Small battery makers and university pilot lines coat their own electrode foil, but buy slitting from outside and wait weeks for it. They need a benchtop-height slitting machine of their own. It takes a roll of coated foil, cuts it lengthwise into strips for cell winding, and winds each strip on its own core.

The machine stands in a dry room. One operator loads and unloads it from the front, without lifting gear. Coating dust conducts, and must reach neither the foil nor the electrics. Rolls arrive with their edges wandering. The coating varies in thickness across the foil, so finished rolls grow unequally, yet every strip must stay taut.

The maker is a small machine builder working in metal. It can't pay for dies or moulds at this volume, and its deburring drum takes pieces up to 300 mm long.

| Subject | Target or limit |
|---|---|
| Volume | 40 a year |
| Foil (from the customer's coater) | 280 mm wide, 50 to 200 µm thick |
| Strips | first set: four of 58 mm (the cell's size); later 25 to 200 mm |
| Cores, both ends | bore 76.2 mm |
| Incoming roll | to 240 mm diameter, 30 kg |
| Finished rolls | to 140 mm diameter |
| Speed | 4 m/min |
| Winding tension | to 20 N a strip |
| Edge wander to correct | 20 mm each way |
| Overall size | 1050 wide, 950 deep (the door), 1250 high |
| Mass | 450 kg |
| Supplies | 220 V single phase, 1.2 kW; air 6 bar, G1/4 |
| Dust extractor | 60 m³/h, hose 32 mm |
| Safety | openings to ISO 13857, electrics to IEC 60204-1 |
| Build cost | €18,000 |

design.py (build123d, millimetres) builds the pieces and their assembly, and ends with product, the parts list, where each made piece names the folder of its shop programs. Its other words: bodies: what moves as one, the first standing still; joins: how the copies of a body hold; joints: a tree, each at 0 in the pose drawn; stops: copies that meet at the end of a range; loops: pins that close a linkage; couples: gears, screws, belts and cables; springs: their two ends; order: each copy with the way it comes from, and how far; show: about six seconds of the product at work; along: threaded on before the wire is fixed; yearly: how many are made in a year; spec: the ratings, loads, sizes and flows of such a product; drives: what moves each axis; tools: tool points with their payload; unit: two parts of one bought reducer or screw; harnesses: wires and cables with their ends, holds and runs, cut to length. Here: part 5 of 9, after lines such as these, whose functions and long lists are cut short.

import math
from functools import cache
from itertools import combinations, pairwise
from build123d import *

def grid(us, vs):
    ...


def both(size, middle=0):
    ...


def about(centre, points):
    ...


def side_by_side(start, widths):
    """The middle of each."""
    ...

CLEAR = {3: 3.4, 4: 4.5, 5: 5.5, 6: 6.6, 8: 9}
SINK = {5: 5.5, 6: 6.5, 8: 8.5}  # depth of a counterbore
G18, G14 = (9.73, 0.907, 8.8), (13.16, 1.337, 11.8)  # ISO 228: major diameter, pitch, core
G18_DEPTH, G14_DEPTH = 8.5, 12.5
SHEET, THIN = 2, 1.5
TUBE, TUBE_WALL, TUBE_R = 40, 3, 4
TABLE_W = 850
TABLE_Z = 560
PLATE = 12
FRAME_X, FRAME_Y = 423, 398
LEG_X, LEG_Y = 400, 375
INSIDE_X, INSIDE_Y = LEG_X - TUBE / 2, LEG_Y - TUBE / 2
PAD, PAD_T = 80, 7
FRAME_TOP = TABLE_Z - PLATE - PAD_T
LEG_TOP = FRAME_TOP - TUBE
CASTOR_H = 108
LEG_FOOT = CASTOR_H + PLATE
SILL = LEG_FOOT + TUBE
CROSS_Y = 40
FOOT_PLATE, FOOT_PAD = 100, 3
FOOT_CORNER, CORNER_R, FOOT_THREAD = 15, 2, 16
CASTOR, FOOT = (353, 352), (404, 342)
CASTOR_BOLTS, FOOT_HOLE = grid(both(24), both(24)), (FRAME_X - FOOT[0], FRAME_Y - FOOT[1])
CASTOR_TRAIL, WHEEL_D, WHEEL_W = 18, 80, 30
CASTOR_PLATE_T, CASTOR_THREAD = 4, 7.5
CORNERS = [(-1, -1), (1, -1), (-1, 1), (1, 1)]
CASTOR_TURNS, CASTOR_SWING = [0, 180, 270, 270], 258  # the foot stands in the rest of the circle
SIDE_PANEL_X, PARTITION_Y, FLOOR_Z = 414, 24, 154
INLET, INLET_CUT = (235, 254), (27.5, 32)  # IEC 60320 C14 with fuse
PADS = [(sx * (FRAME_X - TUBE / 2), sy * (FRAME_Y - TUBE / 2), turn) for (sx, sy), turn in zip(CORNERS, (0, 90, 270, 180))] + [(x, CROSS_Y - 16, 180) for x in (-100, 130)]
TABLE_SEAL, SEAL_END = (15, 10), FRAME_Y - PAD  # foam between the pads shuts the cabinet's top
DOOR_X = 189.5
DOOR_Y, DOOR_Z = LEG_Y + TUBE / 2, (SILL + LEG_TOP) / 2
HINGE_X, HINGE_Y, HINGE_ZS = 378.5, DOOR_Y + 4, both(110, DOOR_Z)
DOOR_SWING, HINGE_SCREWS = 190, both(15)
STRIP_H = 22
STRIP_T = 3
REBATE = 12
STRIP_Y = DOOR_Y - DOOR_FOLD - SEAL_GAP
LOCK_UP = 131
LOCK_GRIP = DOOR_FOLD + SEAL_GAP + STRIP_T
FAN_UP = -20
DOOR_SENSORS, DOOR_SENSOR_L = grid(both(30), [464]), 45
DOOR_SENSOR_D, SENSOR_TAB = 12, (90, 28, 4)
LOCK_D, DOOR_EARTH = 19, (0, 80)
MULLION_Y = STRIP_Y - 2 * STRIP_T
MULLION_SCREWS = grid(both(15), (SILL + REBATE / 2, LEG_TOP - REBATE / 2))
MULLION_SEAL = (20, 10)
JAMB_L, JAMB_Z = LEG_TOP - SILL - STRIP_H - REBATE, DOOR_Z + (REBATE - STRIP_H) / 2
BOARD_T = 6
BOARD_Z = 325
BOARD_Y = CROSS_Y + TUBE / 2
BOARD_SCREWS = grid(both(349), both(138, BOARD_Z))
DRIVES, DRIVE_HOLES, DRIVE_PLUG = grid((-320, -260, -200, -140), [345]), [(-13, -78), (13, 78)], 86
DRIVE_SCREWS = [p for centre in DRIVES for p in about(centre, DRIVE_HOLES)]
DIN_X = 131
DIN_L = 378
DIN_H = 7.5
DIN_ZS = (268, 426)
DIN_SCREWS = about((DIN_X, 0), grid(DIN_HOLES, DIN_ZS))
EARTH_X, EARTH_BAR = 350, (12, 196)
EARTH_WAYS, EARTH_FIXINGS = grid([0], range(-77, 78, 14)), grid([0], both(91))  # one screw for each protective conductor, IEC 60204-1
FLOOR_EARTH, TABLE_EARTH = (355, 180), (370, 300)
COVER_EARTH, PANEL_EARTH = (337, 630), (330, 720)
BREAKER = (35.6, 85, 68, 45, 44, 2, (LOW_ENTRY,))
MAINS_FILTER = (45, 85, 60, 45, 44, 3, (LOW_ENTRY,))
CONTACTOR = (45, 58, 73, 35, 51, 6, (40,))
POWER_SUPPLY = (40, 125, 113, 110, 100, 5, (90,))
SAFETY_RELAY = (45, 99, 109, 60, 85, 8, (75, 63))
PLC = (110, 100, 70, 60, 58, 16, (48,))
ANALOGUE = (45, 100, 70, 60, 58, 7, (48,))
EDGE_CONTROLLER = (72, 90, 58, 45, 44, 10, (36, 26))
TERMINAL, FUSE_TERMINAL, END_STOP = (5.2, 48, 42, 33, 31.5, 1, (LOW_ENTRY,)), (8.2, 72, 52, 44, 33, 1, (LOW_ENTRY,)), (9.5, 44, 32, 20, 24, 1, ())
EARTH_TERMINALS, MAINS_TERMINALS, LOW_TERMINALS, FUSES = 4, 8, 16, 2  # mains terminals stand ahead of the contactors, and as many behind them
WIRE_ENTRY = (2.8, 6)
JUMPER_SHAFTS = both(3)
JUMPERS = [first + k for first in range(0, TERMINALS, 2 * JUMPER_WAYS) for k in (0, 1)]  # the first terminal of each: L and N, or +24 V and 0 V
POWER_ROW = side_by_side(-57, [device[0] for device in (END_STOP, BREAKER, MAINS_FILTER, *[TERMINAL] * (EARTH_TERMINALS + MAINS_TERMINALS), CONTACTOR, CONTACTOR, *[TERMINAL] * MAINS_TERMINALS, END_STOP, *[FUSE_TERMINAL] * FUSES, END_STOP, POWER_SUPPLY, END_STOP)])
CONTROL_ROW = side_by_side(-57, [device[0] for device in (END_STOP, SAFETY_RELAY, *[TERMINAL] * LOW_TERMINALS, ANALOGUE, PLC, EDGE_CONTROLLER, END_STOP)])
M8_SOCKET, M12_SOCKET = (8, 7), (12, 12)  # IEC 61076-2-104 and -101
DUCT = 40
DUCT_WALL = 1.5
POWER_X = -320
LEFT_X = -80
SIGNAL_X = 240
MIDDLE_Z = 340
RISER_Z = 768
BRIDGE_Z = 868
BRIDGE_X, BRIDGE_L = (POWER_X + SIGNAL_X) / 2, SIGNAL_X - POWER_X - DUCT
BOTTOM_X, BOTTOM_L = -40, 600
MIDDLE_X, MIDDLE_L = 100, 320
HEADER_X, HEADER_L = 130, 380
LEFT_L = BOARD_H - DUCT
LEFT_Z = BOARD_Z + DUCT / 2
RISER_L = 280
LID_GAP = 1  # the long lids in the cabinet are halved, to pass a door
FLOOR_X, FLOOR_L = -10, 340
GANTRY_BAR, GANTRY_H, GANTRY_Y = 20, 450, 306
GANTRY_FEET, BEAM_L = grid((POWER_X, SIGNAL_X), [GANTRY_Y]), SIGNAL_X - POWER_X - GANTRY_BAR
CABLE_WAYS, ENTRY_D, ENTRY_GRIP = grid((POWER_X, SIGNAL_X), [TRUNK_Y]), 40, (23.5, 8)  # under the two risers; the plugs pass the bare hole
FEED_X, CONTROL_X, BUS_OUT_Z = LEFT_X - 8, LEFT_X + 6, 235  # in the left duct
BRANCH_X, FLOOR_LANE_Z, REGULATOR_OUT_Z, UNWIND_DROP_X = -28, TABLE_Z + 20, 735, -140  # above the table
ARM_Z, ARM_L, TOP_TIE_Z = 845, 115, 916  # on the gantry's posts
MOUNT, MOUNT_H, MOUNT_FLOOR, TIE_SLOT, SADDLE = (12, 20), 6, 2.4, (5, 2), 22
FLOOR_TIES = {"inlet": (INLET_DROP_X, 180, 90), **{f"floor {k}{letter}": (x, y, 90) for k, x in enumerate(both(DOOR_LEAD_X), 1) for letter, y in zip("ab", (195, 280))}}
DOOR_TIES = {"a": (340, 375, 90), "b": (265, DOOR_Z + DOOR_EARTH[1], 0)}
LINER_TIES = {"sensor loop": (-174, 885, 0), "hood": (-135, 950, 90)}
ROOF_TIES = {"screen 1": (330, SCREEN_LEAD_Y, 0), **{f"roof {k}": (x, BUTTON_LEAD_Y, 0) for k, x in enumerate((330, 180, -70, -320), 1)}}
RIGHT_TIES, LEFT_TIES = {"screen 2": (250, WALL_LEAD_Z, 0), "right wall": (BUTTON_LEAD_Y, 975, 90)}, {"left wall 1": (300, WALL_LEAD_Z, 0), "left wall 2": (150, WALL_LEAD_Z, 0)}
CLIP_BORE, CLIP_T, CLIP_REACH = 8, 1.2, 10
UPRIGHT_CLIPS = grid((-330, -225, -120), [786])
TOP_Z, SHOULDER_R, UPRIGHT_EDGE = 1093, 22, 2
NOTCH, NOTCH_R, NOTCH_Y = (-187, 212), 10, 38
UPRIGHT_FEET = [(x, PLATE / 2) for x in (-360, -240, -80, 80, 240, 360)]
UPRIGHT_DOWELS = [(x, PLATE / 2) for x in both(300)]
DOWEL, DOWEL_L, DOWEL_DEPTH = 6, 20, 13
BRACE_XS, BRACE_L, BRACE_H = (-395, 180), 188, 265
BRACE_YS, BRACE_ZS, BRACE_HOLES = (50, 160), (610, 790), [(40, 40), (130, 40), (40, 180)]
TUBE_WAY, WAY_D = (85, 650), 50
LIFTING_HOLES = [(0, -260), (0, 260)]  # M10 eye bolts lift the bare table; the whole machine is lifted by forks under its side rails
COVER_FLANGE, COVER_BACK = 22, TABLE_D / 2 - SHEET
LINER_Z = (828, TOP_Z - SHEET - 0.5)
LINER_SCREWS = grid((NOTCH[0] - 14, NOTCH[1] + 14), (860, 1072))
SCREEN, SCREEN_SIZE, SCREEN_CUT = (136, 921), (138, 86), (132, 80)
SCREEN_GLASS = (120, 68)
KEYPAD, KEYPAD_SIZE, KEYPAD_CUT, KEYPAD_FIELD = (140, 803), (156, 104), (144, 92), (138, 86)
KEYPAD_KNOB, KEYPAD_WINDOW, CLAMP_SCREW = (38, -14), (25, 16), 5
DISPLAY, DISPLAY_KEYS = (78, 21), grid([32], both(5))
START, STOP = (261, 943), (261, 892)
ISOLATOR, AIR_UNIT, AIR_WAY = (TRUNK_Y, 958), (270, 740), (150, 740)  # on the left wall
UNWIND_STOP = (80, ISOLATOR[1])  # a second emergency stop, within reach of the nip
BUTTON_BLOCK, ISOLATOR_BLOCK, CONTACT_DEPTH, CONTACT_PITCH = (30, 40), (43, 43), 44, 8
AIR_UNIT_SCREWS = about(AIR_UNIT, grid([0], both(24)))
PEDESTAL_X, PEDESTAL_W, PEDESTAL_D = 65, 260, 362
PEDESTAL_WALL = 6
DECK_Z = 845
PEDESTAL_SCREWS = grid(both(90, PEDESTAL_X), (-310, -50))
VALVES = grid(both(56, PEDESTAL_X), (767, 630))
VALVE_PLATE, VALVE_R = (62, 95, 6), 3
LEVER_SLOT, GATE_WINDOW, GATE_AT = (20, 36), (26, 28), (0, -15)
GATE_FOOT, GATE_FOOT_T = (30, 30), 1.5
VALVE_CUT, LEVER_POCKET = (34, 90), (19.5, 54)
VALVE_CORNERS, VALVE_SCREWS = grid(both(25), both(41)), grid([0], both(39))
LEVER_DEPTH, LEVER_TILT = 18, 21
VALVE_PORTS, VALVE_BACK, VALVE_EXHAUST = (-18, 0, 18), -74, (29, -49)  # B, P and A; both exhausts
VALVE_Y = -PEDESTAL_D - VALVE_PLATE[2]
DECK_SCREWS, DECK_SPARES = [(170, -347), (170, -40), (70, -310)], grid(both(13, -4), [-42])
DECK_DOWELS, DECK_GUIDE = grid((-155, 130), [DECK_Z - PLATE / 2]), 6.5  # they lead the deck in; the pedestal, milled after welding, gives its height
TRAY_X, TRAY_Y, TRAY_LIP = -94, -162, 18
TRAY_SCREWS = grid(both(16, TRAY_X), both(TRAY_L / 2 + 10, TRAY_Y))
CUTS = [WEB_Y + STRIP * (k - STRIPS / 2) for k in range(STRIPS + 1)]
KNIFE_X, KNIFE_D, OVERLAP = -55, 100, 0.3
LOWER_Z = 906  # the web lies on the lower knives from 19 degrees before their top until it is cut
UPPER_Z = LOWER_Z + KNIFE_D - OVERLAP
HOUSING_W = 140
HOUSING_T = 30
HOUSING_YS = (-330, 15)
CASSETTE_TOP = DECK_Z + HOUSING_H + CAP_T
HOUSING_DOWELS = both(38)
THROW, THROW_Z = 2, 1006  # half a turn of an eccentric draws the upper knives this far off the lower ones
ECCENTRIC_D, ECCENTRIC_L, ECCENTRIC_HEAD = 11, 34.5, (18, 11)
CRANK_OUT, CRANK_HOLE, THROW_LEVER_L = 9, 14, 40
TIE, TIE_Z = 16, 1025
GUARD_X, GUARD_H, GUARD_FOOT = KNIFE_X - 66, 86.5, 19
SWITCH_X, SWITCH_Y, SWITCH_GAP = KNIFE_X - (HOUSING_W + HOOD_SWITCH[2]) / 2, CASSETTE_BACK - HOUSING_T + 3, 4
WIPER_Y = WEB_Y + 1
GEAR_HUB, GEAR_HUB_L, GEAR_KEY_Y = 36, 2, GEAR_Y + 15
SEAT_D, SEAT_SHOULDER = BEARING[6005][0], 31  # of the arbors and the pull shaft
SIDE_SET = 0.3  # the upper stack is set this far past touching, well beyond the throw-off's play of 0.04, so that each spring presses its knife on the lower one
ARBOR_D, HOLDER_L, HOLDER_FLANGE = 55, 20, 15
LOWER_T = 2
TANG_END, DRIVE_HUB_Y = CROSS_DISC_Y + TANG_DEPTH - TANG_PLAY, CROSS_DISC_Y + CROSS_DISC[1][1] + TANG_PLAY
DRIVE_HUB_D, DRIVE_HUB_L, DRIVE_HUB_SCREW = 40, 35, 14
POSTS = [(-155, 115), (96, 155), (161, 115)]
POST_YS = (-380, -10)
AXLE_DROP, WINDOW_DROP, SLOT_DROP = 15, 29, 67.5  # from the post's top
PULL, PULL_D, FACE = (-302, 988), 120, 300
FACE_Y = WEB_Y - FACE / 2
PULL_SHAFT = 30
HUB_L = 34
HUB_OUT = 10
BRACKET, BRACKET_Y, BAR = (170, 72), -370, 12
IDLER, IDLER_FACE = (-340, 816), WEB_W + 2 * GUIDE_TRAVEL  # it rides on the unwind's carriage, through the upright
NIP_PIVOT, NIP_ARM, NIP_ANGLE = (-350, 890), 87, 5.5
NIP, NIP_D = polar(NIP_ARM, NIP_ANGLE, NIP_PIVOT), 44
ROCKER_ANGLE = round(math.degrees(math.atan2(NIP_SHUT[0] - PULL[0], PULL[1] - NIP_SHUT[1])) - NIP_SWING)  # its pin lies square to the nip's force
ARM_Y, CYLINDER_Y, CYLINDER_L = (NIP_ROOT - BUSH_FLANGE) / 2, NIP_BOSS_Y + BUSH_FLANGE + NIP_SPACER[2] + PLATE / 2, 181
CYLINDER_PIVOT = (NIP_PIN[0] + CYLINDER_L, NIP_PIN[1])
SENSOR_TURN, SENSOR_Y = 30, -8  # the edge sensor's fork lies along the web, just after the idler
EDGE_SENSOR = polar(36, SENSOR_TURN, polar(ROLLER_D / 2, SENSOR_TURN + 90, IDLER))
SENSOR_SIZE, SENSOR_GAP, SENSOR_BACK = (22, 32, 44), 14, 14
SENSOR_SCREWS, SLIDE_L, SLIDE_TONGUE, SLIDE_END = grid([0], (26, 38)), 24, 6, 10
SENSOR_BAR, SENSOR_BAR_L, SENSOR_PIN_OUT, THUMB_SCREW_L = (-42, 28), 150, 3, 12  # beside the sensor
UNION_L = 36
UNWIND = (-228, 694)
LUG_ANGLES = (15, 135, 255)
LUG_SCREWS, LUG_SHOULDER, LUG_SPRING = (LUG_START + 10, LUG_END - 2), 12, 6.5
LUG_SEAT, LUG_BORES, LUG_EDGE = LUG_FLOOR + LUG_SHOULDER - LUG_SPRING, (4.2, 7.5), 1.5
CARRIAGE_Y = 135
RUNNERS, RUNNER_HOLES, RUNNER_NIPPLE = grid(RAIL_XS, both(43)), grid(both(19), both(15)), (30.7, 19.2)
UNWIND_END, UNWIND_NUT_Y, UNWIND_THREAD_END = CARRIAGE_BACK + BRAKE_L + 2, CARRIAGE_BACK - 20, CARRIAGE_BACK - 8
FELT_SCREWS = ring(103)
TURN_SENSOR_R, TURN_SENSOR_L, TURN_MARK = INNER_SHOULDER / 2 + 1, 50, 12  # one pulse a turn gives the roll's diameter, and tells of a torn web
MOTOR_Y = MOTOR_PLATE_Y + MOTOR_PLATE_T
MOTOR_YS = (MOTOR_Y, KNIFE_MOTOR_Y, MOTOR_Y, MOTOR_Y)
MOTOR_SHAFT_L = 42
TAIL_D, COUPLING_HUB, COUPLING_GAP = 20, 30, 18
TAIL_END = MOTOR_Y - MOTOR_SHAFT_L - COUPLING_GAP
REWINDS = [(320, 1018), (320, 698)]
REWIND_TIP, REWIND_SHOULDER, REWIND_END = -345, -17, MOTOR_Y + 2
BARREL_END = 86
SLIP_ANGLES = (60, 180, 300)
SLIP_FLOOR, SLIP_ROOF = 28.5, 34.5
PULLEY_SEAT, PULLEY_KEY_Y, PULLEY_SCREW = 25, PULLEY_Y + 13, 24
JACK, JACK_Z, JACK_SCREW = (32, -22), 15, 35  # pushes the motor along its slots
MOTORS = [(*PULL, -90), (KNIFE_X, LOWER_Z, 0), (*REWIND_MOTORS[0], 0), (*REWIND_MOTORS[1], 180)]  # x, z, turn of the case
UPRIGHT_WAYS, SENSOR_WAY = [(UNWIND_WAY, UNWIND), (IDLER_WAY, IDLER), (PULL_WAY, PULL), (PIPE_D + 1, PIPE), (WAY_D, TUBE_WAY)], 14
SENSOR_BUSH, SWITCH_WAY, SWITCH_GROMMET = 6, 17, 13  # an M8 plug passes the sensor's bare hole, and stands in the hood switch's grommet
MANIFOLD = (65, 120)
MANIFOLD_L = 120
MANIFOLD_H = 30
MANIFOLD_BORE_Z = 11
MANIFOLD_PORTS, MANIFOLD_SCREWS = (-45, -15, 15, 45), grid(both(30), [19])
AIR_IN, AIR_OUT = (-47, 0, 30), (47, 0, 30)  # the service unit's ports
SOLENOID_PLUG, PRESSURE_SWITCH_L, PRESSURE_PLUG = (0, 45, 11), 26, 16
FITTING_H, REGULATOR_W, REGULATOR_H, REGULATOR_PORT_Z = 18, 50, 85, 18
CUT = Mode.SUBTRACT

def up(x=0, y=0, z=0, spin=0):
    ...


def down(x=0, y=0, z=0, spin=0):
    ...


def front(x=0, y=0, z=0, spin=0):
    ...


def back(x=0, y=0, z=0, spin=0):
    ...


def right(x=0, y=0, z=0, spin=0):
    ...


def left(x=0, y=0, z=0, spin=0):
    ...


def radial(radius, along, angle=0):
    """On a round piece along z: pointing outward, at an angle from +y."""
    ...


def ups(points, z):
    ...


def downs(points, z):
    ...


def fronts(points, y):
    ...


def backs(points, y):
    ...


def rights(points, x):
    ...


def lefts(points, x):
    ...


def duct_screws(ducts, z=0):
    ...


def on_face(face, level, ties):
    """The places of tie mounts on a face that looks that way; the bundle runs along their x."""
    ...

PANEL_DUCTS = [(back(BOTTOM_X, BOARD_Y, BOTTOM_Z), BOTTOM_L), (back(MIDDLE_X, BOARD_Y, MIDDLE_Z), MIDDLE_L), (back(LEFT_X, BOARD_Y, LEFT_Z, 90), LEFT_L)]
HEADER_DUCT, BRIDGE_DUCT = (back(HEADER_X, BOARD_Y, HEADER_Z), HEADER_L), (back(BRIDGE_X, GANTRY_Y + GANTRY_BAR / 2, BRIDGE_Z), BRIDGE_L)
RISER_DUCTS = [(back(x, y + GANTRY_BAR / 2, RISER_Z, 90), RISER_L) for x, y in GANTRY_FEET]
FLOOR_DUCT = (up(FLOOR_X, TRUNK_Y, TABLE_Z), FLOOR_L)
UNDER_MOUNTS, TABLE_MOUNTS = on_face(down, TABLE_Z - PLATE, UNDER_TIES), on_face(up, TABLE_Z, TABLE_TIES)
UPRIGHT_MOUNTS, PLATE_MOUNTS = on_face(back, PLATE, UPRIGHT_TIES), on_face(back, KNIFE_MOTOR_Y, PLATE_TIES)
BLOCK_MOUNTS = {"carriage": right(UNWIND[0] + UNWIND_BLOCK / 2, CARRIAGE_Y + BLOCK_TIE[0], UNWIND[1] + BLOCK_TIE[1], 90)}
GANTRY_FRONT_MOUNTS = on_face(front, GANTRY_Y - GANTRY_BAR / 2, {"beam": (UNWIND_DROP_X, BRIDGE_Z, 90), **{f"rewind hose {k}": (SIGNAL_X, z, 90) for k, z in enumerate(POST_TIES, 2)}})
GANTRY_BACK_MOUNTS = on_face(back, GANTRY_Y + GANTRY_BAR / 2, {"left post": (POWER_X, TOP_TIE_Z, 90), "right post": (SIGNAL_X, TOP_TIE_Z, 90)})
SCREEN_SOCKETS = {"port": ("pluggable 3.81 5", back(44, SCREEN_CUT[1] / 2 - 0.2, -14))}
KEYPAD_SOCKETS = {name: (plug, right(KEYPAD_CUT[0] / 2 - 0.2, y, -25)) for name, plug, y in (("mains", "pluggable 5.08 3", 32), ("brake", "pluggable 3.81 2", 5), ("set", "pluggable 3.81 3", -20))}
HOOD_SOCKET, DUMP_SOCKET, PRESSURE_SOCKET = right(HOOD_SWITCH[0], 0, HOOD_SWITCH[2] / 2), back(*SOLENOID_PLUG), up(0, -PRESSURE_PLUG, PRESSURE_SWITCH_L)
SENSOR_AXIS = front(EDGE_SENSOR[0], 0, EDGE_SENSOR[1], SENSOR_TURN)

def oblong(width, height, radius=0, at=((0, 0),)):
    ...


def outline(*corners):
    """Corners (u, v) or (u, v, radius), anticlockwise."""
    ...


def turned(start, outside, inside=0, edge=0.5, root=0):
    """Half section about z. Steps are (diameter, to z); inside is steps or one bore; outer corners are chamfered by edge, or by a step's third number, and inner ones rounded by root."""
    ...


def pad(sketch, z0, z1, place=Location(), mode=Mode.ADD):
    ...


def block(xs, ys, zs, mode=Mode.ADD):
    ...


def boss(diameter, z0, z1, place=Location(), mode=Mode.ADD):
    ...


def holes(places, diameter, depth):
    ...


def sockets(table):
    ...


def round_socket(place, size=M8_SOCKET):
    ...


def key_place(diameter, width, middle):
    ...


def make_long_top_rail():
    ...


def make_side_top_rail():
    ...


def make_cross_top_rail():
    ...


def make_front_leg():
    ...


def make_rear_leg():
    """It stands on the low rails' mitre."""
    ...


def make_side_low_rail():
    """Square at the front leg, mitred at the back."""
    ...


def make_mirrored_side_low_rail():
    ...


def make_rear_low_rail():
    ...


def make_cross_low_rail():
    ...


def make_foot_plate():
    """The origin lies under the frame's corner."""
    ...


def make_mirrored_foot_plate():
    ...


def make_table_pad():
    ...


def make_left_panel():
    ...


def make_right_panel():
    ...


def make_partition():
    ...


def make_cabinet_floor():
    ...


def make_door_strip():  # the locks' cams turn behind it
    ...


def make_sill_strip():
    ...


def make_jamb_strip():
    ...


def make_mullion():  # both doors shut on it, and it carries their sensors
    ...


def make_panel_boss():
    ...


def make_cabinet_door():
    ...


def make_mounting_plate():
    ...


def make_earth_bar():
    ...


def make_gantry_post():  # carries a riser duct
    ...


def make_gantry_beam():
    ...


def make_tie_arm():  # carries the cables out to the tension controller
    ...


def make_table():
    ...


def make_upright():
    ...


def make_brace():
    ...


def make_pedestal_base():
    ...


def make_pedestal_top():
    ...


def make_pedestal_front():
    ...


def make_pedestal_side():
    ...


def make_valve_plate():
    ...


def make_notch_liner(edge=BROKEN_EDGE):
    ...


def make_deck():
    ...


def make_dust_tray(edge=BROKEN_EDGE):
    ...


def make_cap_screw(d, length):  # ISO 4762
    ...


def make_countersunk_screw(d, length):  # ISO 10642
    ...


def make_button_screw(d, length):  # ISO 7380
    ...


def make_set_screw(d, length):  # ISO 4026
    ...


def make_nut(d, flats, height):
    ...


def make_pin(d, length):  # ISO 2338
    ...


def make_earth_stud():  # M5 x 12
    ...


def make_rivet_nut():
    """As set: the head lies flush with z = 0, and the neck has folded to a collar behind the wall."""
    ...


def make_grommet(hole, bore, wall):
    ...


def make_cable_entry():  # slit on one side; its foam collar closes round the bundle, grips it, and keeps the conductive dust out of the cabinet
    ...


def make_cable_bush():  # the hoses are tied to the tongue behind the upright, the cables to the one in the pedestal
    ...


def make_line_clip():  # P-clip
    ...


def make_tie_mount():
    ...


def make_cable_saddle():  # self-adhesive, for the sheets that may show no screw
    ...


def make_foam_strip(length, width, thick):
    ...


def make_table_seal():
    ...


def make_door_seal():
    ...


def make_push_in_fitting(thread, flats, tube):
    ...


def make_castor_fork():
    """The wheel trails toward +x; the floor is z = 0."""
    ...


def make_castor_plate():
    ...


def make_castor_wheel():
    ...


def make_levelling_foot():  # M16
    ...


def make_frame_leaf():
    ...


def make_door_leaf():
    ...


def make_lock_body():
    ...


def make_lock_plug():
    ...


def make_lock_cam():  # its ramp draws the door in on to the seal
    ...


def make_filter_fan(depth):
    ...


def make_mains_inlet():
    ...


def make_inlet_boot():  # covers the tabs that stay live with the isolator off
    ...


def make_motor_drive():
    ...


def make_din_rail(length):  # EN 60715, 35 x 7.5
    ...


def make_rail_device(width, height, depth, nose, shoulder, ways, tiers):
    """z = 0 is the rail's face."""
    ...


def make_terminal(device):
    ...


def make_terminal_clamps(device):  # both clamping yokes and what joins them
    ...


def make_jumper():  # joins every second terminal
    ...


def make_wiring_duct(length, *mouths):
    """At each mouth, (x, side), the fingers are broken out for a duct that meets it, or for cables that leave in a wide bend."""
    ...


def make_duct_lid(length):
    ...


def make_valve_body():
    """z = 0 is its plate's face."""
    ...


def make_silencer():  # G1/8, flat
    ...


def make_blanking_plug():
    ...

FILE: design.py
def make_valve_gate():
    """Its two cheeks guide the lever; the plate clamps its foot."""
    thick = VALVE_PLATE[2]
    with BuildPart() as gate:
        pad(oblong(GATE_WINDOW[0] - 0.4, GATE_WINDOW[1] - 0.4, VALVE_R, [GATE_AT]), -thick, 0.5)
        pad(oblong(*GATE_FOOT, 0, [GATE_AT]), -thick - GATE_FOOT_T, -thick)
        pad(oblong(*LEVER_POCKET), -thick - GATE_FOOT_T, 1, mode=CUT)
        pad(oblong(LEVER_POCKET[0], VALVE_PLATE[1]), -thick / 2, 1, mode=CUT)
    return gate.part


def make_valve_lever():
    with BuildPart() as lever:
        boss(2 * LEVER_DEPTH - 1, -9.65, 9.65, right())
        pad(oblong(15, 14, 2), 0, 24)
        revolve(turned(24, [(11.5, 33)], edge=1), Axis.Z)
        boss(4.1, -10, 10, right(), CUT)
        holes([up(z=33)], 5, 11)
    return lever.part


def make_lever_tip():
    with BuildPart() as tip:
        revolve(turned(25, [(5, 33), (9.5, 37)], edge=0.8), Axis.Z)
    return tip.part


def panel_unit(size, cut, radius, depth):
    with BuildPart() as unit:
        extrude(oblong(*size, radius), 6)
        chamfer(unit.edges().group_by(Axis.Z)[-1], 1)
        pad(oblong(cut[0] - 0.4, cut[1] - 0.4, 2), -depth, 0)
        pad(oblong(20, 6, 0, grid([0], both(cut[1] / 2))), -SHEET - 16, -SHEET - 10, mode=CUT)  # for the clamps
    return unit.part


def make_touch_panel():
    with BuildPart() as panel:
        add(panel_unit(SCREEN_SIZE, SCREEN_CUT, 2, 32))
        pad(oblong(*SCREEN_GLASS), 4, 6, mode=CUT)
        sockets(SCREEN_SOCKETS)
    return panel.part


def make_window(width, height):
    with BuildPart() as pane:
        pad(oblong(width, height), 4, 5)
    return pane.part


def make_tension_display():
    with BuildPart() as pane:
        add(make_window(*DISPLAY))
        extrude(oblong(9.4, 7.4, 1, DISPLAY_KEYS), 6, mode=CUT)
    return pane.part


def make_tension_controller():
    with BuildPart() as unit:
        add(panel_unit(KEYPAD_SIZE, KEYPAD_CUT, 5, 48))
        pad(oblong(*DISPLAY, 0, [KEYPAD_WINDOW]), 4, 6, mode=CUT)
        pad(oblong(9, 7, 1, about(KEYPAD_WINDOW, DISPLAY_KEYS)), 4, 6.5)
        pad(oblong(17, 17, 1, [(-44, 15)]), 5.5, 6, mode=CUT)
        pad(oblong(13, 12, 2, [(3, -10), (3, -25)]), 6, 8.5)  # keys
        pad(oblong(18, 12.5, 2, grid([-49], both(6.75, -22))), 6, 9)  # on and off
        pad(oblong(KEYPAD_SIZE[0] - 2, KEYPAD_SIZE[1] - 2, 4) - oblong(*KEYPAD_FIELD, 2), 6, 7)  # the frame round the keys
        holes([up(*KEYPAD_KNOB, 6)], 6.1, 12)
        sockets(KEYPAD_SOCKETS)
    return unit.part


def make_tension_knob():
    with BuildPart() as knob:
        revolve(turned(-11.9, [(6, 0.5), (26, 3), (21, 14)], edge=0.8), Axis.Z)
        holes([up(6, -3, 14)], 3, 1)
    return knob.part


def make_panel_clamp():
    with BuildPart() as clamp:
        block(both(10), (-0.2, 9), (-16, -8))
        block(both(10), (-3, 0), (-16, -10))
        holes([up(0, CLAMP_SCREW)], 4, 16)
    return clamp.part


def make_button_bezel():  # M22 x 1.5
    with BuildPart() as bezel:
        revolve(turned(-16, [(22, 0), (29.5, 11)], [(12.1, 3), (23, 11)], 0.8), Axis.Z)
    return bezel.part


def make_start_button():
    with BuildPart() as button:
        revolve(turned(-10, [(12, 7), (22.5, 17)], edge=1.2), Axis.Z)
    return button.part


def make_stop_mushroom():
    with BuildPart() as button:
        revolve(Plane.XZ * outline((0, -10), (6, -10), (6, 7), (11.2, 7), (11.2, 16), (19, 16, 1), (19, 24, 4), (9, 27, 20), (0, 27)), Axis.Z)
    return button.part


def make_contact_block(size, rows, ways):
    """With the ring that screws onto a 22 device, and rows of wire entries."""
    with BuildPart() as contacts:
        boss(29, -8, 0)
        pad(oblong(*size, 2), -CONTACT_DEPTH, -8)
        holes([up()], 22, 16)
        holes([row * Pos(x) for row in rows for x in side_by_side(-ways * CONTACT_PITCH / 2, [CONTACT_PITCH] * ways)], *WIRE_ENTRY)
    return contacts.part


def make_isolator_plate():
    with BuildPart() as plate:
        extrude(oblong(48, 48, 4), 5)
        boss(22, -16, 0)
        holes([up(z=5)], 8.1, 21)
    return plate.part


def make_isolator_handle():
    with BuildPart() as handle:
        revolve(turned(-14, [(8, 5.1), (36, 10)]), Axis.Z)
        pad(oblong(10, 42, 5), 10, 26)
        holes([right(5, 12, 18)], 6, 10)  # for a padlock
    return handle.part


def make_air_unit():
    """z = 0 is the wall; the pipe runs along x, 30 from it."""
    with BuildPart() as unit:
        pad(oblong(14, 62, 3), 0, 4)
        block(both(7), both(16), (4, 12))
        block(both(47), both(18), (10, 50))
        boss(30, 18, 68, back(24, 0, 30))  # regulator knob
        boss(34, 18, 88, front(24, 0, 30))  # bowl
        boss(26, 18, 40, back(-27, 0, 30))  # dump valve
        boss(34, 50, 68, up(24))  # gauge
        holes([right(*AIR_OUT), left(*AIR_IN)], G14[0], G14_DEPTH)
        holes([right(*AIR_OUT)], 7, 94)
        holes(downs(about((-AIR_UNIT[0], -AIR_UNIT[1]), AIR_UNIT_SCREWS), 0), CLEAR[5], 4)
    return unit.part

def make_slip_regulator():
    with BuildPart() as unit:
        pad(oblong(72, 30, 3), 0, 3)
        pad(oblong(REGULATOR_W, REGULATOR_W, 4), 0, REGULATOR_H)
        round_socket(up(z=REGULATOR_H), M12_SOCKET)
        holes(downs(grid(both(31), [0]), 0), CLEAR[4], 3)
        holes([front(0, -REGULATOR_W / 2, REGULATOR_PORT_Z), back(0, REGULATOR_W / 2, REGULATOR_PORT_Z)], 6, 14)
    return unit.part


def make_dump_valve():  # screwed into the manifold
    _, reach, height = SOLENOID_PLUG
    with BuildPart() as valve:
        add(make_push_in_fitting(G18, 13, 6))
        block(both(10), (-10, reach), both(7, height))
        boss(8, 10, 18, front(z=height))  # silencer
        holes([up(z=FITTING_H)], 6, 15)
        round_socket(DUMP_SOCKET)
    return valve.part


def make_pressure_switch():  # its stem goes into a push-in port, and the tube into its back
    with BuildPart() as switch:
        revolve(turned(-12, [(6, 1), (13, PRESSURE_SWITCH_L)], [(4, PRESSURE_SWITCH_L - 14), (6, PRESSURE_SWITCH_L)], 0), Axis.Z)
        block(both(5), (-PRESSURE_PLUG - 6, -4), (2, PRESSURE_SWITCH_L))
        round_socket(PRESSURE_SOCKET)
    return switch.part


# Where the copies lie

CASTOR_PLATES = [up(sx * CASTOR[0], sy * CASTOR[1]) for sx, sy in CORNERS]
CASTOR_FORKS = [place * Rot(0, 0, turn) for place, turn in zip(CASTOR_PLATES, CASTOR_TURNS)]
WHEELS = [place * front(CASTOR_TRAIL, 0, WHEEL_D / 2) for place in CASTOR_FORKS]
FEET = [(sx * FOOT[0], sy * FOOT[1]) for sx, sy in CORNERS]
DOORS = backs(grid(both(DOOR_X), [DOOR_Z]), DOOR_Y)
HINGES = [Pos(x, HINGE_Y, z) * Rot(0, 180 * (x < 0), 0) for x in both(HINGE_X) for z in HINGE_ZS]
HINGE_NUTS = [hinge * back(LEG_X - HINGE_X, DOOR_Y - HINGE_Y, z) for hinge in HINGES for z in HINGE_SCREWS]
LEGS = [up(sx * LEG_X, sy * LEG_Y, ((SILL if sy > 0 else LEG_FOOT) + LEG_TOP) / 2, 90 * sy) * Rot(0, 90, 0) for sx, sy in CORNERS]
LOCKS = [door * Pos(0, LOCK_UP) for door in DOORS]
EARTH_STUDS = [up(*FLOOR_EARTH, FLOOR_Z + SHEET), left(TABLE_W / 2 - SHEET, *COVER_EARTH), *[door * down(*DOOR_EARTH, -THIN) for door in DOORS], *fronts([PANEL_EARTH], COVER_BACK)]
EARTH_PLACE = back(EARTH_X, BOARD_Y, BOARD_Z)
MOUNTS = {**UNDER_MOUNTS, **TABLE_MOUNTS, **UPRIGHT_MOUNTS, **PLATE_MOUNTS, **GANTRY_FRONT_MOUNTS, **GANTRY_BACK_MOUNTS, **BLOCK_MOUNTS}
STEEL_MOUNTS = len(UNDER_MOUNTS) + len(TABLE_MOUNTS) + len(UPRIGHT_MOUNTS)  # the others stand on aluminium, and have longer screws
SADDLES_ON = {"Cabinet floor-1": on_face(up, FLOOR_Z + SHEET, FLOOR_TIES), "Notch liner-1": on_face(back, NOTCH_Y + SHEET, LINER_TIES),
              **{f"Cabinet door-{k}": on_face(front, DOOR_Y - THIN, {f"door {k}{letter}": (side * x, z, turn) for letter, (x, z, turn) in DOOR_TIES.items()}) for k, side in enumerate((-1, 1), 1)},
              "Cover-1": {**on_face(down, TOP_Z - SHEET, ROOF_TIES), **on_face(left, TABLE_W / 2 - SHEET, RIGHT_TIES), **on_face(right, SHEET - TABLE_W / 2, LEFT_TIES)}}
SADDLES = {name: place for places in SADDLES_ON.values() for name, place in places.items()}
CLIPS = [back(x, PLATE, z, 180) for x, z in UPRIGHT_CLIPS]
TIE_ARM = right(SIGNAL_X + GANTRY_BAR / 2, GANTRY_Y, ARM_Z)
POWER_PLACES, CONTROL_PLACES = (backs(grid(row, [z]), BOARD_Y + DIN_H) for row, z in zip((POWER_ROW, CONTROL_ROW), DIN_ZS))
FIRST_CONTACTOR = 3 + EARTH_TERMINALS + MAINS_TERMINALS
BREAKER_PLACE, FILTER_PLACE, *EARTH_TERMINAL_PLACES = POWER_PLACES[1 : 3 + EARTH_TERMINALS]
CONTACTOR_PLACES, FUSE_PLACES, SUPPLY_PLACE = POWER_PLACES[FIRST_CONTACTOR:][:2], POWER_PLACES[-3 - FUSES : -3], POWER_PLACES[-2]
TERMINAL_PLACES = POWER_PLACES[3 + EARTH_TERMINALS : FIRST_CONTACTOR] + POWER_PLACES[FIRST_CONTACTOR + 2 :][:MAINS_TERMINALS] + CONTROL_PLACES[2:-4]
RELAY_PLACE, ANALOGUE_PLACE, PLC_PLACE, EDGE_PLACE = CONTROL_PLACES[1], *CONTROL_PLACES[-4:-1]
JUMPER_PLACES = [TERMINAL_PLACES[k] * Pos(0, JUMPER_SHAFTS[k % 2]) for k in JUMPERS]
DRIVE_PLACES, INLET_PLACE = backs(DRIVES, BOARD_Y), right(SIDE_PANEL_X + SHEET, *INLET)
VALVE_PLACES = fronts(VALVES, VALVE_Y)
LEVERS = [place * Pos(0, 0, -LEVER_DEPTH) * Rot(-LEVER_TILT, 0, 0) for place in VALVE_PLACES]
ARBORS = backs(grid([KNIFE_X], (LOWER_Z, UPPER_Z)), 0)
STACKS = [ARBORS[0] * Pos(0, 0, LOWER_T), ARBORS[1] * Pos(0, 0, SIDE_SET)]
HOLDERS = [STACKS[1] * Pos(0, 0, y - HOLDER_L) for y in CUTS]
WIPER = left(GUARD_X, WIPER_Y, LOWER_Z)
HOOD_SWITCH_PLACE, HOOD_MAGNET_PLACE = left(KNIFE_X - HOUSING_W / 2, SWITCH_Y, TIE_Z, 180), left(KNIFE_X - HOUSING_W / 2, SWITCH_Y - SWITCH_GAP, TIE_Z)
BLOCKS = [up(KNIFE_X, y, z, turn) for z in (LOWER_Z, UPPER_Z) for y, turn in zip(HOUSING_YS, (0, 180))]
RETAINERS = [BLOCKS[0] * front(y=-HOUSING_T / 2)]
ECCENTRIC = left(KNIFE_X - HOUSING_W / 2, HOUSING_YS[0] + THROW / 2, THROW_Z)
CRANK = ECCENTRIC * Pos(-THROW / 2, 0, -ECCENTRIC_L - CRANK_OUT)
DEPTH_SCREWS = [up(KNIFE_X, y, CASSETTE_TOP, turn) for y, turn in zip(HOUSING_YS, (0, 8))]
POST_PLACES = [up(x, y, DECK_Z, turn) for x, _ in POSTS for y, turn in zip(POST_YS, (0, 180))]
POST_TOPS = [up(x, y, DECK_Z + height, turn) for x, height in POSTS for y, turn in zip(POST_YS, (0, 180))]
POST_SCREWS = [place * Rot(0, 0, -12) for place in POST_TOPS]
GUIDES = [back(x, 0, DECK_Z + height - AXLE_DROP) for x, height in POSTS]
PULL_AXIS, NIP_AXIS, UNWIND_AXIS = backs([PULL, NIP_PIVOT, UNWIND], 0)
PULL_HUBS = backs([PULL], FACE_Y - HUB_OUT) + fronts([PULL], FACE_Y + FACE + HUB_OUT)
IDLERS, ROCKER = backs([IDLER], 0), back(NIP[0], 0, NIP[1], -ROCKER_ANGLE)
SENSOR_PLACE = SENSOR_AXIS * up(z=-SENSOR_Y)
THUMB_SCREW = SENSOR_PLACE * left(SENSOR_BAR[0] - BAR / 2 - THUMB_SCREW_L, SENSOR_BAR[1], SENSOR_SIZE[2] - SLIDE_L / 2)
NIP_BOSS = NIP_AXIS * up(spin=180)
CYLINDER = left(CYLINDER_PIVOT[0], CYLINDER_Y, CYLINDER_PIVOT[1])
LUG_SEATS = [UNWIND_AXIS * radial(LUG_SEAT, y, angle) for y, angle in grid(LUG_SCREWS, LUG_ANGLES)]
TURN_SENSOR = right(UNWIND[0] + TURN_SENSOR_R, CARRIAGE_Y, UNWIND[1])
RUNNER_PLACES = [up(UNWIND[0] + x, CARRIAGE_Y + y, TABLE_Z, 180 * (y < 0)) for x, y in RUNNERS]
REWIND_AXES = backs(REWINDS, 0)
REWIND_PLATES = [front(x, MOTOR_Y, z, turn) for (x, z), turn in zip(REWINDS, (0, 180))]
JACKS = [plate * down(*JACK, 0, 180) for plate in REWIND_PLATES]
SLIP_SLOTS = [[axis * radial(SLIP_FLOOR, 0, angle) for angle in SLIP_ANGLES] for axis in REWIND_AXES]
MOTOR_PLACES = [front(x, y, z, turn) for (x, z, turn), y in zip(MOTORS, MOTOR_YS)]
MOTOR_SHAFTS = [front(x, y, z, turn) for (x, z, _), y, turn in zip(MOTORS, MOTOR_YS, (180, 180, 0, 0))]
DRIVEN_HUBS = backs([PULL], TAIL_END - COUPLING_HUB)
MOTOR_HUBS = [MOTOR_SHAFTS[0] * Pos(0, 0, MOTOR_SHAFT_L - COUPLING_HUB)]
DRIVE_HUB = front(KNIFE_X, DRIVE_HUB_Y + DRIVE_HUB_L, LOWER_Z, 180)
UNIONS = backs([UNWIND], UNWIND_END) + [back(x, REWIND_END, z, turn) for (x, z), turn in zip(REWINDS, (0, 180))]
ELBOWS = [union * up(z=UNION_L, spin=turn) for union, turn in zip(UNIONS, (210, 0, 180))]
MANIFOLD_INLET, MANIFOLD_OUTLETS = left(MANIFOLD[0] - MANIFOLD_L / 2, MANIFOLD[1], TABLE_Z + MANIFOLD_BORE_Z), ups(about(MANIFOLD, grid(MANIFOLD_PORTS, [0])), TABLE_Z + MANIFOLD_H)
SCREEN_PLACE, KEYPAD_PLACE, START_PLACE, STOP_PLACE = rights([SCREEN, KEYPAD, START, STOP], TABLE_W / 2)
PANEL_CLAMPS = [place * up(spin=turn) * Pos(0, cut[1] / 2, -SHEET) for place, cut in ((SCREEN_PLACE, SCREEN_CUT), (KEYPAD_PLACE, KEYPAD_CUT)) for turn in (0, 180)]
ISOLATOR_PLACE, AIR_UNIT_PLACE = lefts([ISOLATOR, AIR_UNIT], -TABLE_W / 2)
STOP_PLACES = [STOP_PLACE, *lefts([UNWIND_STOP], -TABLE_W / 2)]
PRESSURE_SWITCHES = [place * down(0, VALVE_PORTS[2], VALVE_BACK) for place in VALVE_PLACES[::2]]
BUTTON_SCREWS = [*backs(LINER_SCREWS, PLATE + SHEET), *downs(TRAY_SCREWS, DECK_Z - PLATE - THIN), *[UNWIND_AXIS * place for place in ups(FELT_SCREWS, PLATE + SHEET)],
                 *backs(DIN_SCREWS, BOARD_Y + 1), *[clip * up(z=2 * CLIP_T) for clip in CLIPS]]
DOWELS = [*ups(about((KNIFE_X, 0), grid(HOUSING_DOWELS, HOUSING_YS)), DECK_Z - DOWEL_L / 2), *ups(UPRIGHT_DOWELS, TABLE_Z - DOWEL_L / 2), *backs(DECK_DOWELS, -DOWEL_L / 2)]
HUB_KEYS = [axis * key_place(seat, 8, y) for axes, seat, y in ((ARBORS, SEAT_D, GEAR_KEY_Y), (PULL_HUBS, PULL_SHAFT, HUB_L / 2), (REWIND_AXES, PULLEY_SEAT, PULLEY_KEY_Y)) for axis in axes]
WINDER_NUTS = [axis * up(z=BARREL_END) for axis in REWIND_AXES] + [UNWIND_AXIS * up(z=UNWIND_NUT_Y)]


def within(frame, places):
    return [frame * place for place in places]


def at(places, piece, *offsets):
    """A copy at each place, and at each offset from it: a place, or a length along its z."""
    return [place * (Pos(0, 0, offset) if isinstance(offset, (int, float)) else offset) * piece for place in places for offset in offsets or [0]]


if __name__ == "__main__":
    assembly = Compound(children=[
        *at([up(0, s * (FRAME_Y - TUBE / 2), LEG_TOP + TUBE / 2, 90 + 90 * s) for s in (-1, 1)], make_long_top_rail()),  # Long top rail
        *at([up(s * (FRAME_X - TUBE / 2), 0, LEG_TOP + TUBE / 2, 90 * s) for s in (-1, 1)], make_side_top_rail()),  # Side top rail
        up(0, CROSS_Y, LEG_TOP + TUBE / 2) * make_cross_top_rail(),  # Cross top rail-1
        *at(LEGS[:2], make_front_leg()),  # Front leg
        *at(LEGS[2:], make_rear_leg()),  # Rear leg
        up(LEG_X, 0, SILL - TUBE / 2, 90) * make_side_low_rail(),  # Side low rail-1
        up(-LEG_X, 0, SILL - TUBE / 2, -90) * make_mirrored_side_low_rail(),  # Mirrored side low rail-1
        up(0, TUBE / 2, SILL - TUBE / 2) * make_cross_low_rail(),  # Cross low rail-1
        up(0, LEG_Y, SILL - TUBE / 2, 180) * make_rear_low_rail(),  # Rear low rail-1
        *at([up(-FRAME_X, -FRAME_Y, CASTOR_H), up(FRAME_X, FRAME_Y, CASTOR_H, 180)], make_foot_plate()),  # Foot plate
        *at([up(FRAME_X, -FRAME_Y, CASTOR_H), up(-FRAME_X, FRAME_Y, CASTOR_H, 180)], make_mirrored_foot_plate()),  # Mirrored foot plate
        *at([up(x, y, FRAME_TOP, turn) for x, y, turn in PADS], make_table_pad()),  # Table pad
        left(-SIDE_PANEL_X, 0, DOOR_Z) * make_left_panel(),  # Left panel-1
        right(SIDE_PANEL_X, 0, DOOR_Z) * make_right_panel(),  # Right panel-1
        back(0, PARTITION_Y, DOOR_Z) * make_partition(),  # Partition-1
        up(0, (INSIDE_Y + TUBE) / 2, FLOOR_Z) * make_cabinet_floor(),  # Cabinet floor-1
        front(0, STRIP_Y, LEG_TOP - STRIP_H / 2) * make_door_strip(),  # Door strip-1
        front(0, STRIP_Y, SILL + REBATE / 2) * make_sill_strip(),  # Sill strip-1
        *at([front(x, STRIP_Y, JAMB_Z, 90) for x in both(INSIDE_X - REBATE / 2)], make_jamb_strip()),  # Jamb strip
        back(0, STRIP_Y, DOOR_Z) * make_door_seal(),  # Door seal-1
        back(0, MULLION_Y + STRIP_T, JAMB_Z, 90) * make_foam_strip(JAMB_L, *MULLION_SEAL),  # Mullion seal-1
        up(z=FRAME_TOP) * make_table_seal(),  # Table seal-1
        up(0, FRAME_Y - TUBE / 2, FRAME_TOP) * make_foam_strip(2 * (FRAME_X - PAD), *TABLE_SEAL),  # Rear table seal-1
        back(0, MULLION_Y, DOOR_Z) * make_mullion(),  # Mullion-1
        *at([front(x, MULLION_Y, z) for x, z in MULLION_SCREWS], make_button_screw(3, 6)),  # Mullion screw
        *at(fronts(DOOR_SENSORS, DOOR_Y - 2 * THIN), make_pin(DOOR_SENSOR_D, DOOR_SENSOR_L)),  # Door sensor
        *at(fronts(DOOR_SENSORS, MULLION_Y) + backs(DOOR_SENSORS, MULLION_Y + STRIP_T), make_nut(DOOR_SENSOR_D, 18, 6)),  # Door sensor nut
        *at(backs(BOARD_SCREWS, PARTITION_Y + SHEET), make_panel_boss()),  # Panel boss
        *at(CASTOR_PLATES, make_castor_plate()),  # Castor plate
        *at(CASTOR_FORKS, make_castor_fork()),  # Castor fork
        *at(WHEELS, make_castor_wheel()),  # Castor wheel
        *at(CASTOR_PLATES, make_cap_screw(6, 10), *downs(CASTOR_BOLTS, CASTOR_H - CASTOR_PLATE_T)),  # Castor bolt
        *at(ups(FEET, 0), make_levelling_foot()),  # Levelling foot
        *at(ups(FEET, 0), make_pin(48, FOOT_PAD)),  # Foot pad
        *at(downs(FEET, CASTOR_H), make_nut(FOOT_THREAD, 24, 8)),  # Foot nut
        *at(DOORS, make_cabinet_door()),  # Cabinet door
        *at(HINGES, make_frame_leaf()),  # Frame leaf
        *at(HINGES, make_door_leaf()),  # Door leaf
        *at(HINGE_NUTS + duct_screws([HEADER_DUCT]), make_rivet_nut()),  # Rivet nut
        *at(HINGE_NUTS, make_countersunk_screw(4, 12), SHEET),  # Hinge screw
        *at(LOCKS, make_lock_body()),  # Lock body
        *at(LOCKS, make_lock_plug()),  # Lock plug
        *at(LOCKS, make_lock_cam()),  # Lock cam

        *at(LOCKS, make_button_screw(5, 8), down(z=-LOCK_GRIP - 2)),  # Cam screw
        *at(LOCKS, make_nut(LOCK_D, 22, 4), down(z=-THIN)),  # Lock body nut
        DOORS[0] * Pos(0, FAN_UP) * make_filter_fan(50),  # Filter fan-1
        DOORS[1] * Pos(0, FAN_UP) * make_filter_fan(12),  # Outlet filter-1
        INLET_PLACE * make_mains_inlet(),  # Mains inlet-1
        INLET_PLACE * make_inlet_boot(),  # Inlet boot-1
        up(0, BOARD_Y, BOARD_Z) * make_mounting_plate(),  # Mounting plate-1
        *at(backs(BOARD_SCREWS, BOARD_Y), make_button_screw(6, 12)),  # Mounting plate screw
        *at(DRIVE_PLACES, make_motor_drive()),  # Motor drive
        *at(backs(DRIVE_SCREWS, BOARD_Y + 4), make_cap_screw(4, 10)),  # Drive screw
        *at(backs(grid([DIN_X], DIN_ZS), BOARD_Y), make_din_rail(DIN_L)),  # DIN rail
        BREAKER_PLACE * make_rail_device(*BREAKER),  # Circuit breaker-1
        FILTER_PLACE * make_rail_device(*MAINS_FILTER),  # Mains filter-1
        *at(CONTACTOR_PLACES, make_rail_device(*CONTACTOR)),  # Contactor
        *at(EARTH_TERMINAL_PLACES, make_rail_device(*TERMINAL)),  # Earth terminal
        *at(TERMINAL_PLACES, make_terminal(TERMINAL)),  # Terminal
        *at(TERMINAL_PLACES, make_terminal_clamps(TERMINAL)),  # Terminal clamps
        *at(JUMPER_PLACES, make_jumper()),  # Terminal jumper
        *at(FUSE_PLACES, make_terminal(FUSE_TERMINAL)),  # Fuse terminal
        *at(FUSE_PLACES, make_terminal_clamps(FUSE_TERMINAL)),  # Fuse clamps
        SUPPLY_PLACE * make_rail_device(*POWER_SUPPLY),  # Power supply-1
        RELAY_PLACE * make_rail_device(*SAFETY_RELAY),  # Safety relay-1
        PLC_PLACE * make_rail_device(*PLC),  # PLC-1
        ANALOGUE_PLACE * make_rail_device(*ANALOGUE),  # Analogue module-1
        EDGE_PLACE * make_rail_device(*EDGE_CONTROLLER),  # Edge controller-1
        *at([POWER_PLACES[k] for k in (0, -4 - FUSES, -3, -1)] + [CONTROL_PLACES[k] for k in (0, -1)], make_rail_device(*END_STOP)),  # End stop
        PANEL_DUCTS[0][0] * make_wiring_duct(BOTTOM_L, (BOTTOM_X - LEFT_X, 1), *[(BOTTOM_X - x, 1) for x in POWER_ROW[1:3]]),  # Bottom duct-1
        *at([PANEL_DUCTS[0][0] * Pos(x) for x in both(BOTTOM_L / 4)], make_duct_lid(BOTTOM_L / 2 - LID_GAP)),  # Bottom duct lid
        PANEL_DUCTS[1][0] * make_wiring_duct(MIDDLE_L, *[(MIDDLE_X - POWER_ROW[k], -1) for k in (1, 2, -4)]),  # Middle duct-1
        PANEL_DUCTS[1][0] * make_duct_lid(MIDDLE_L),  # Middle duct lid-1
        PANEL_DUCTS[2][0] * make_wiring_duct(LEFT_L, (MIDDLE_Z - LEFT_Z, 1), (BUS_OUT_Z - LEFT_Z, -1)),  # Left duct-1
        PANEL_DUCTS[2][0] * make_duct_lid(LEFT_L),  # Left duct lid-1
        HEADER_DUCT[0] * make_wiring_duct(HEADER_L),  # Header duct-1
        *at([HEADER_DUCT[0] * Pos(x) for x in both(HEADER_L / 4)], make_duct_lid(HEADER_L / 2 - LID_GAP)),  # Header duct lid
        *at([place for place, _ in RISER_DUCTS], make_wiring_duct(RISER_L, *grid((BRIDGE_Z - RISER_Z, ARM_Z - RISER_Z), (-1, 1)), (REGULATOR_OUT_Z - RISER_Z - 7, -1))),  # Riser duct
        *at([place for place, _ in RISER_DUCTS], make_duct_lid(RISER_L)),  # Riser duct lid
        BRIDGE_DUCT[0] * make_wiring_duct(BRIDGE_L, (BRIDGE_X - UNWIND_DROP_X, 1), (BRIDGE_X - UNWIND_DROP_X - DUCT, 1)),  # Bridge duct-1
        BRIDGE_DUCT[0] * make_duct_lid(BRIDGE_L),  # Bridge duct lid-1
        FLOOR_DUCT[0] * make_wiring_duct(FLOOR_L, (BRANCH_X + 8 - FLOOR_X, -1)),  # Floor duct-1
        FLOOR_DUCT[0] * make_duct_lid(FLOOR_L),  # Floor duct lid-1
        *at(duct_screws([*PANEL_DUCTS, FLOOR_DUCT], DUCT_WALL), make_button_screw(4, 8)),  # Duct screw
        *at(duct_screws([HEADER_DUCT], DUCT_WALL), make_button_screw(4, 12)),  # Header duct screw
        *at(duct_screws([*RISER_DUCTS, BRIDGE_DUCT], DUCT_WALL), make_button_screw(4, 12)),  # Gantry duct screw
        *at(ups(GANTRY_FEET, TABLE_Z), make_gantry_post()),  # Gantry post
        up(BRIDGE_X, GANTRY_Y, BRIDGE_Z) * make_gantry_beam(),  # Gantry beam-1
        *at([left(POWER_X, GANTRY_Y, BRIDGE_Z), right(SIGNAL_X, GANTRY_Y, BRIDGE_Z), left(SIGNAL_X, GANTRY_Y, ARM_Z)], make_cap_screw(6, 35), GANTRY_BAR / 2),  # Beam screw
        TIE_ARM * make_tie_arm(),  # Tie arm-1
        *at(downs(GANTRY_FEET, TABLE_Z - PLATE), make_countersunk_screw(8, 30)),  # Gantry screw
        *at(CLIPS, make_line_clip()),  # Line clip
        *at(BUTTON_SCREWS, make_button_screw(4, 8)),  # Button screw
        *at(SADDLES.values(), make_cable_saddle()),  # Cable saddle
        *at(MOUNTS.values(), make_tie_mount()),  # Tie mount
        *at([*MOUNTS.values()][:STEEL_MOUNTS], make_button_screw(4, 8), MOUNT_FLOOR),  # Mount screw
        *at([*MOUNTS.values()][STEEL_MOUNTS:], make_button_screw(4, 12), MOUNT_FLOOR),  # Long mount screw
        EARTH_PLACE * make_earth_bar(),  # Earth bar-1
        *at(ups([TABLE_EARTH], TABLE_Z) + within(EARTH_PLACE, ups(EARTH_WAYS, EARTH_BAR[0])), make_cap_screw(5, 10)),  # Earth screw
        *at(EARTH_STUDS, make_earth_stud()),  # Earth stud
        *at([stud * up(z=THIN) for stud in EARTH_STUDS] + within(EARTH_PLACE, downs(EARTH_FIXINGS, -BOARD_T)), make_nut(5, 8, 4.7)),  # Earth nut

        up(z=TABLE_Z) * make_table(),  # Table-1
        *at([up(x, y, TABLE_Z - SINK[6]) for x, y, _ in PADS], make_cap_screw(6, 12)),  # Table screw
        *at(ups(LIFTING_HOLES[1:], TABLE_Z - 1), make_set_screw(10, 10)),  # Lifting hole plug
        up(z=TABLE_Z) * make_upright(),  # Upright-1
        *at(DOWELS, make_pin(DOWEL, DOWEL_L)),  # Dowel
        *at(ups(grid(BRACE_XS, [PLATE]), TABLE_Z), make_brace()),  # Brace
        *at(downs(UPRIGHT_FEET + grid(BRACE_XS, BRACE_YS), TABLE_Z - PLATE) + fronts(grid(BRACE_XS, BRACE_ZS), 0), make_countersunk_screw(6, 25)),  # Upright screw
        *at(downs(CABLE_WAYS, TABLE_Z - PLATE), make_cable_entry()),  # Cable entry
        *at(backs([TUBE_WAY], PLATE), make_cable_bush()),  # Cable bush
        *at(backs([EDGE_SENSOR], PLATE), make_grommet(SENSOR_WAY, SENSOR_BUSH, PLATE)),  # Sensor bush
        up(z=LINER_Z[0]) * make_notch_liner(),  # Notch liner-1
        back(SWITCH_X, NOTCH_Y + SHEET, TIE_Z) * make_grommet(SWITCH_WAY, SWITCH_GROMMET, SHEET),  # Liner grommet-1
        up(PEDESTAL_X, 0, TABLE_Z) * make_pedestal_base(),  # Pedestal base-1
        front(PEDESTAL_X, PEDESTAL_WALL - PEDESTAL_D, TABLE_Z) * make_pedestal_front(),  # Pedestal front-1
        *at([right(PEDESTAL_X - PEDESTAL_W / 2, 0, TABLE_Z)], make_pedestal_side(), 0, PEDESTAL_W - PEDESTAL_WALL),  # Pedestal side
        up(PEDESTAL_X, 0, DECK_Z - 2 * PLATE) * make_pedestal_top(),  # Pedestal top-1
        *at(downs(PEDESTAL_SCREWS, TABLE_Z - PLATE), make_cap_screw(8, 25)),  # Pedestal screw
        *at(VALVE_PLACES, make_valve_plate()),  # Valve plate
        *at(VALVE_PLACES, make_valve_body()),  # Valve body
        *at(VALVE_PLACES, make_valve_gate()),  # Valve gate
        *at(VALVE_PLACES, make_silencer(), radial(*VALVE_EXHAUST), radial(*VALVE_EXHAUST, 180)),  # Silencer
        *at(VALVE_PLACES[1:], make_blanking_plug(), down(0, VALVE_PORTS[0], VALVE_BACK)),  # Blanking plug
        *at(PRESSURE_SWITCHES, make_pressure_switch()),  # Pressure switch
        *at(LEVERS, make_valve_lever()),  # Valve lever
        *at(LEVERS, make_lever_tip()),  # Lever tip
        *at(VALVE_PLACES, make_countersunk_screw(4, 12), *ups(VALVE_SCREWS, 0)),  # Valve screw
        *at(VALVE_PLACES, make_countersunk_screw(4, 12), *ups(VALVE_CORNERS, 0)),  # Valve plate screw

        up(z=DECK_Z) * make_deck(),  # Deck-1
        *at(ups(DECK_SCREWS, DECK_Z - SINK[8]), make_cap_screw(8, 16)),  # Deck screw
        up(TRAY_X, TRAY_Y, DECK_Z - PLATE) * make_dust_tray(),  # Dust tray-1
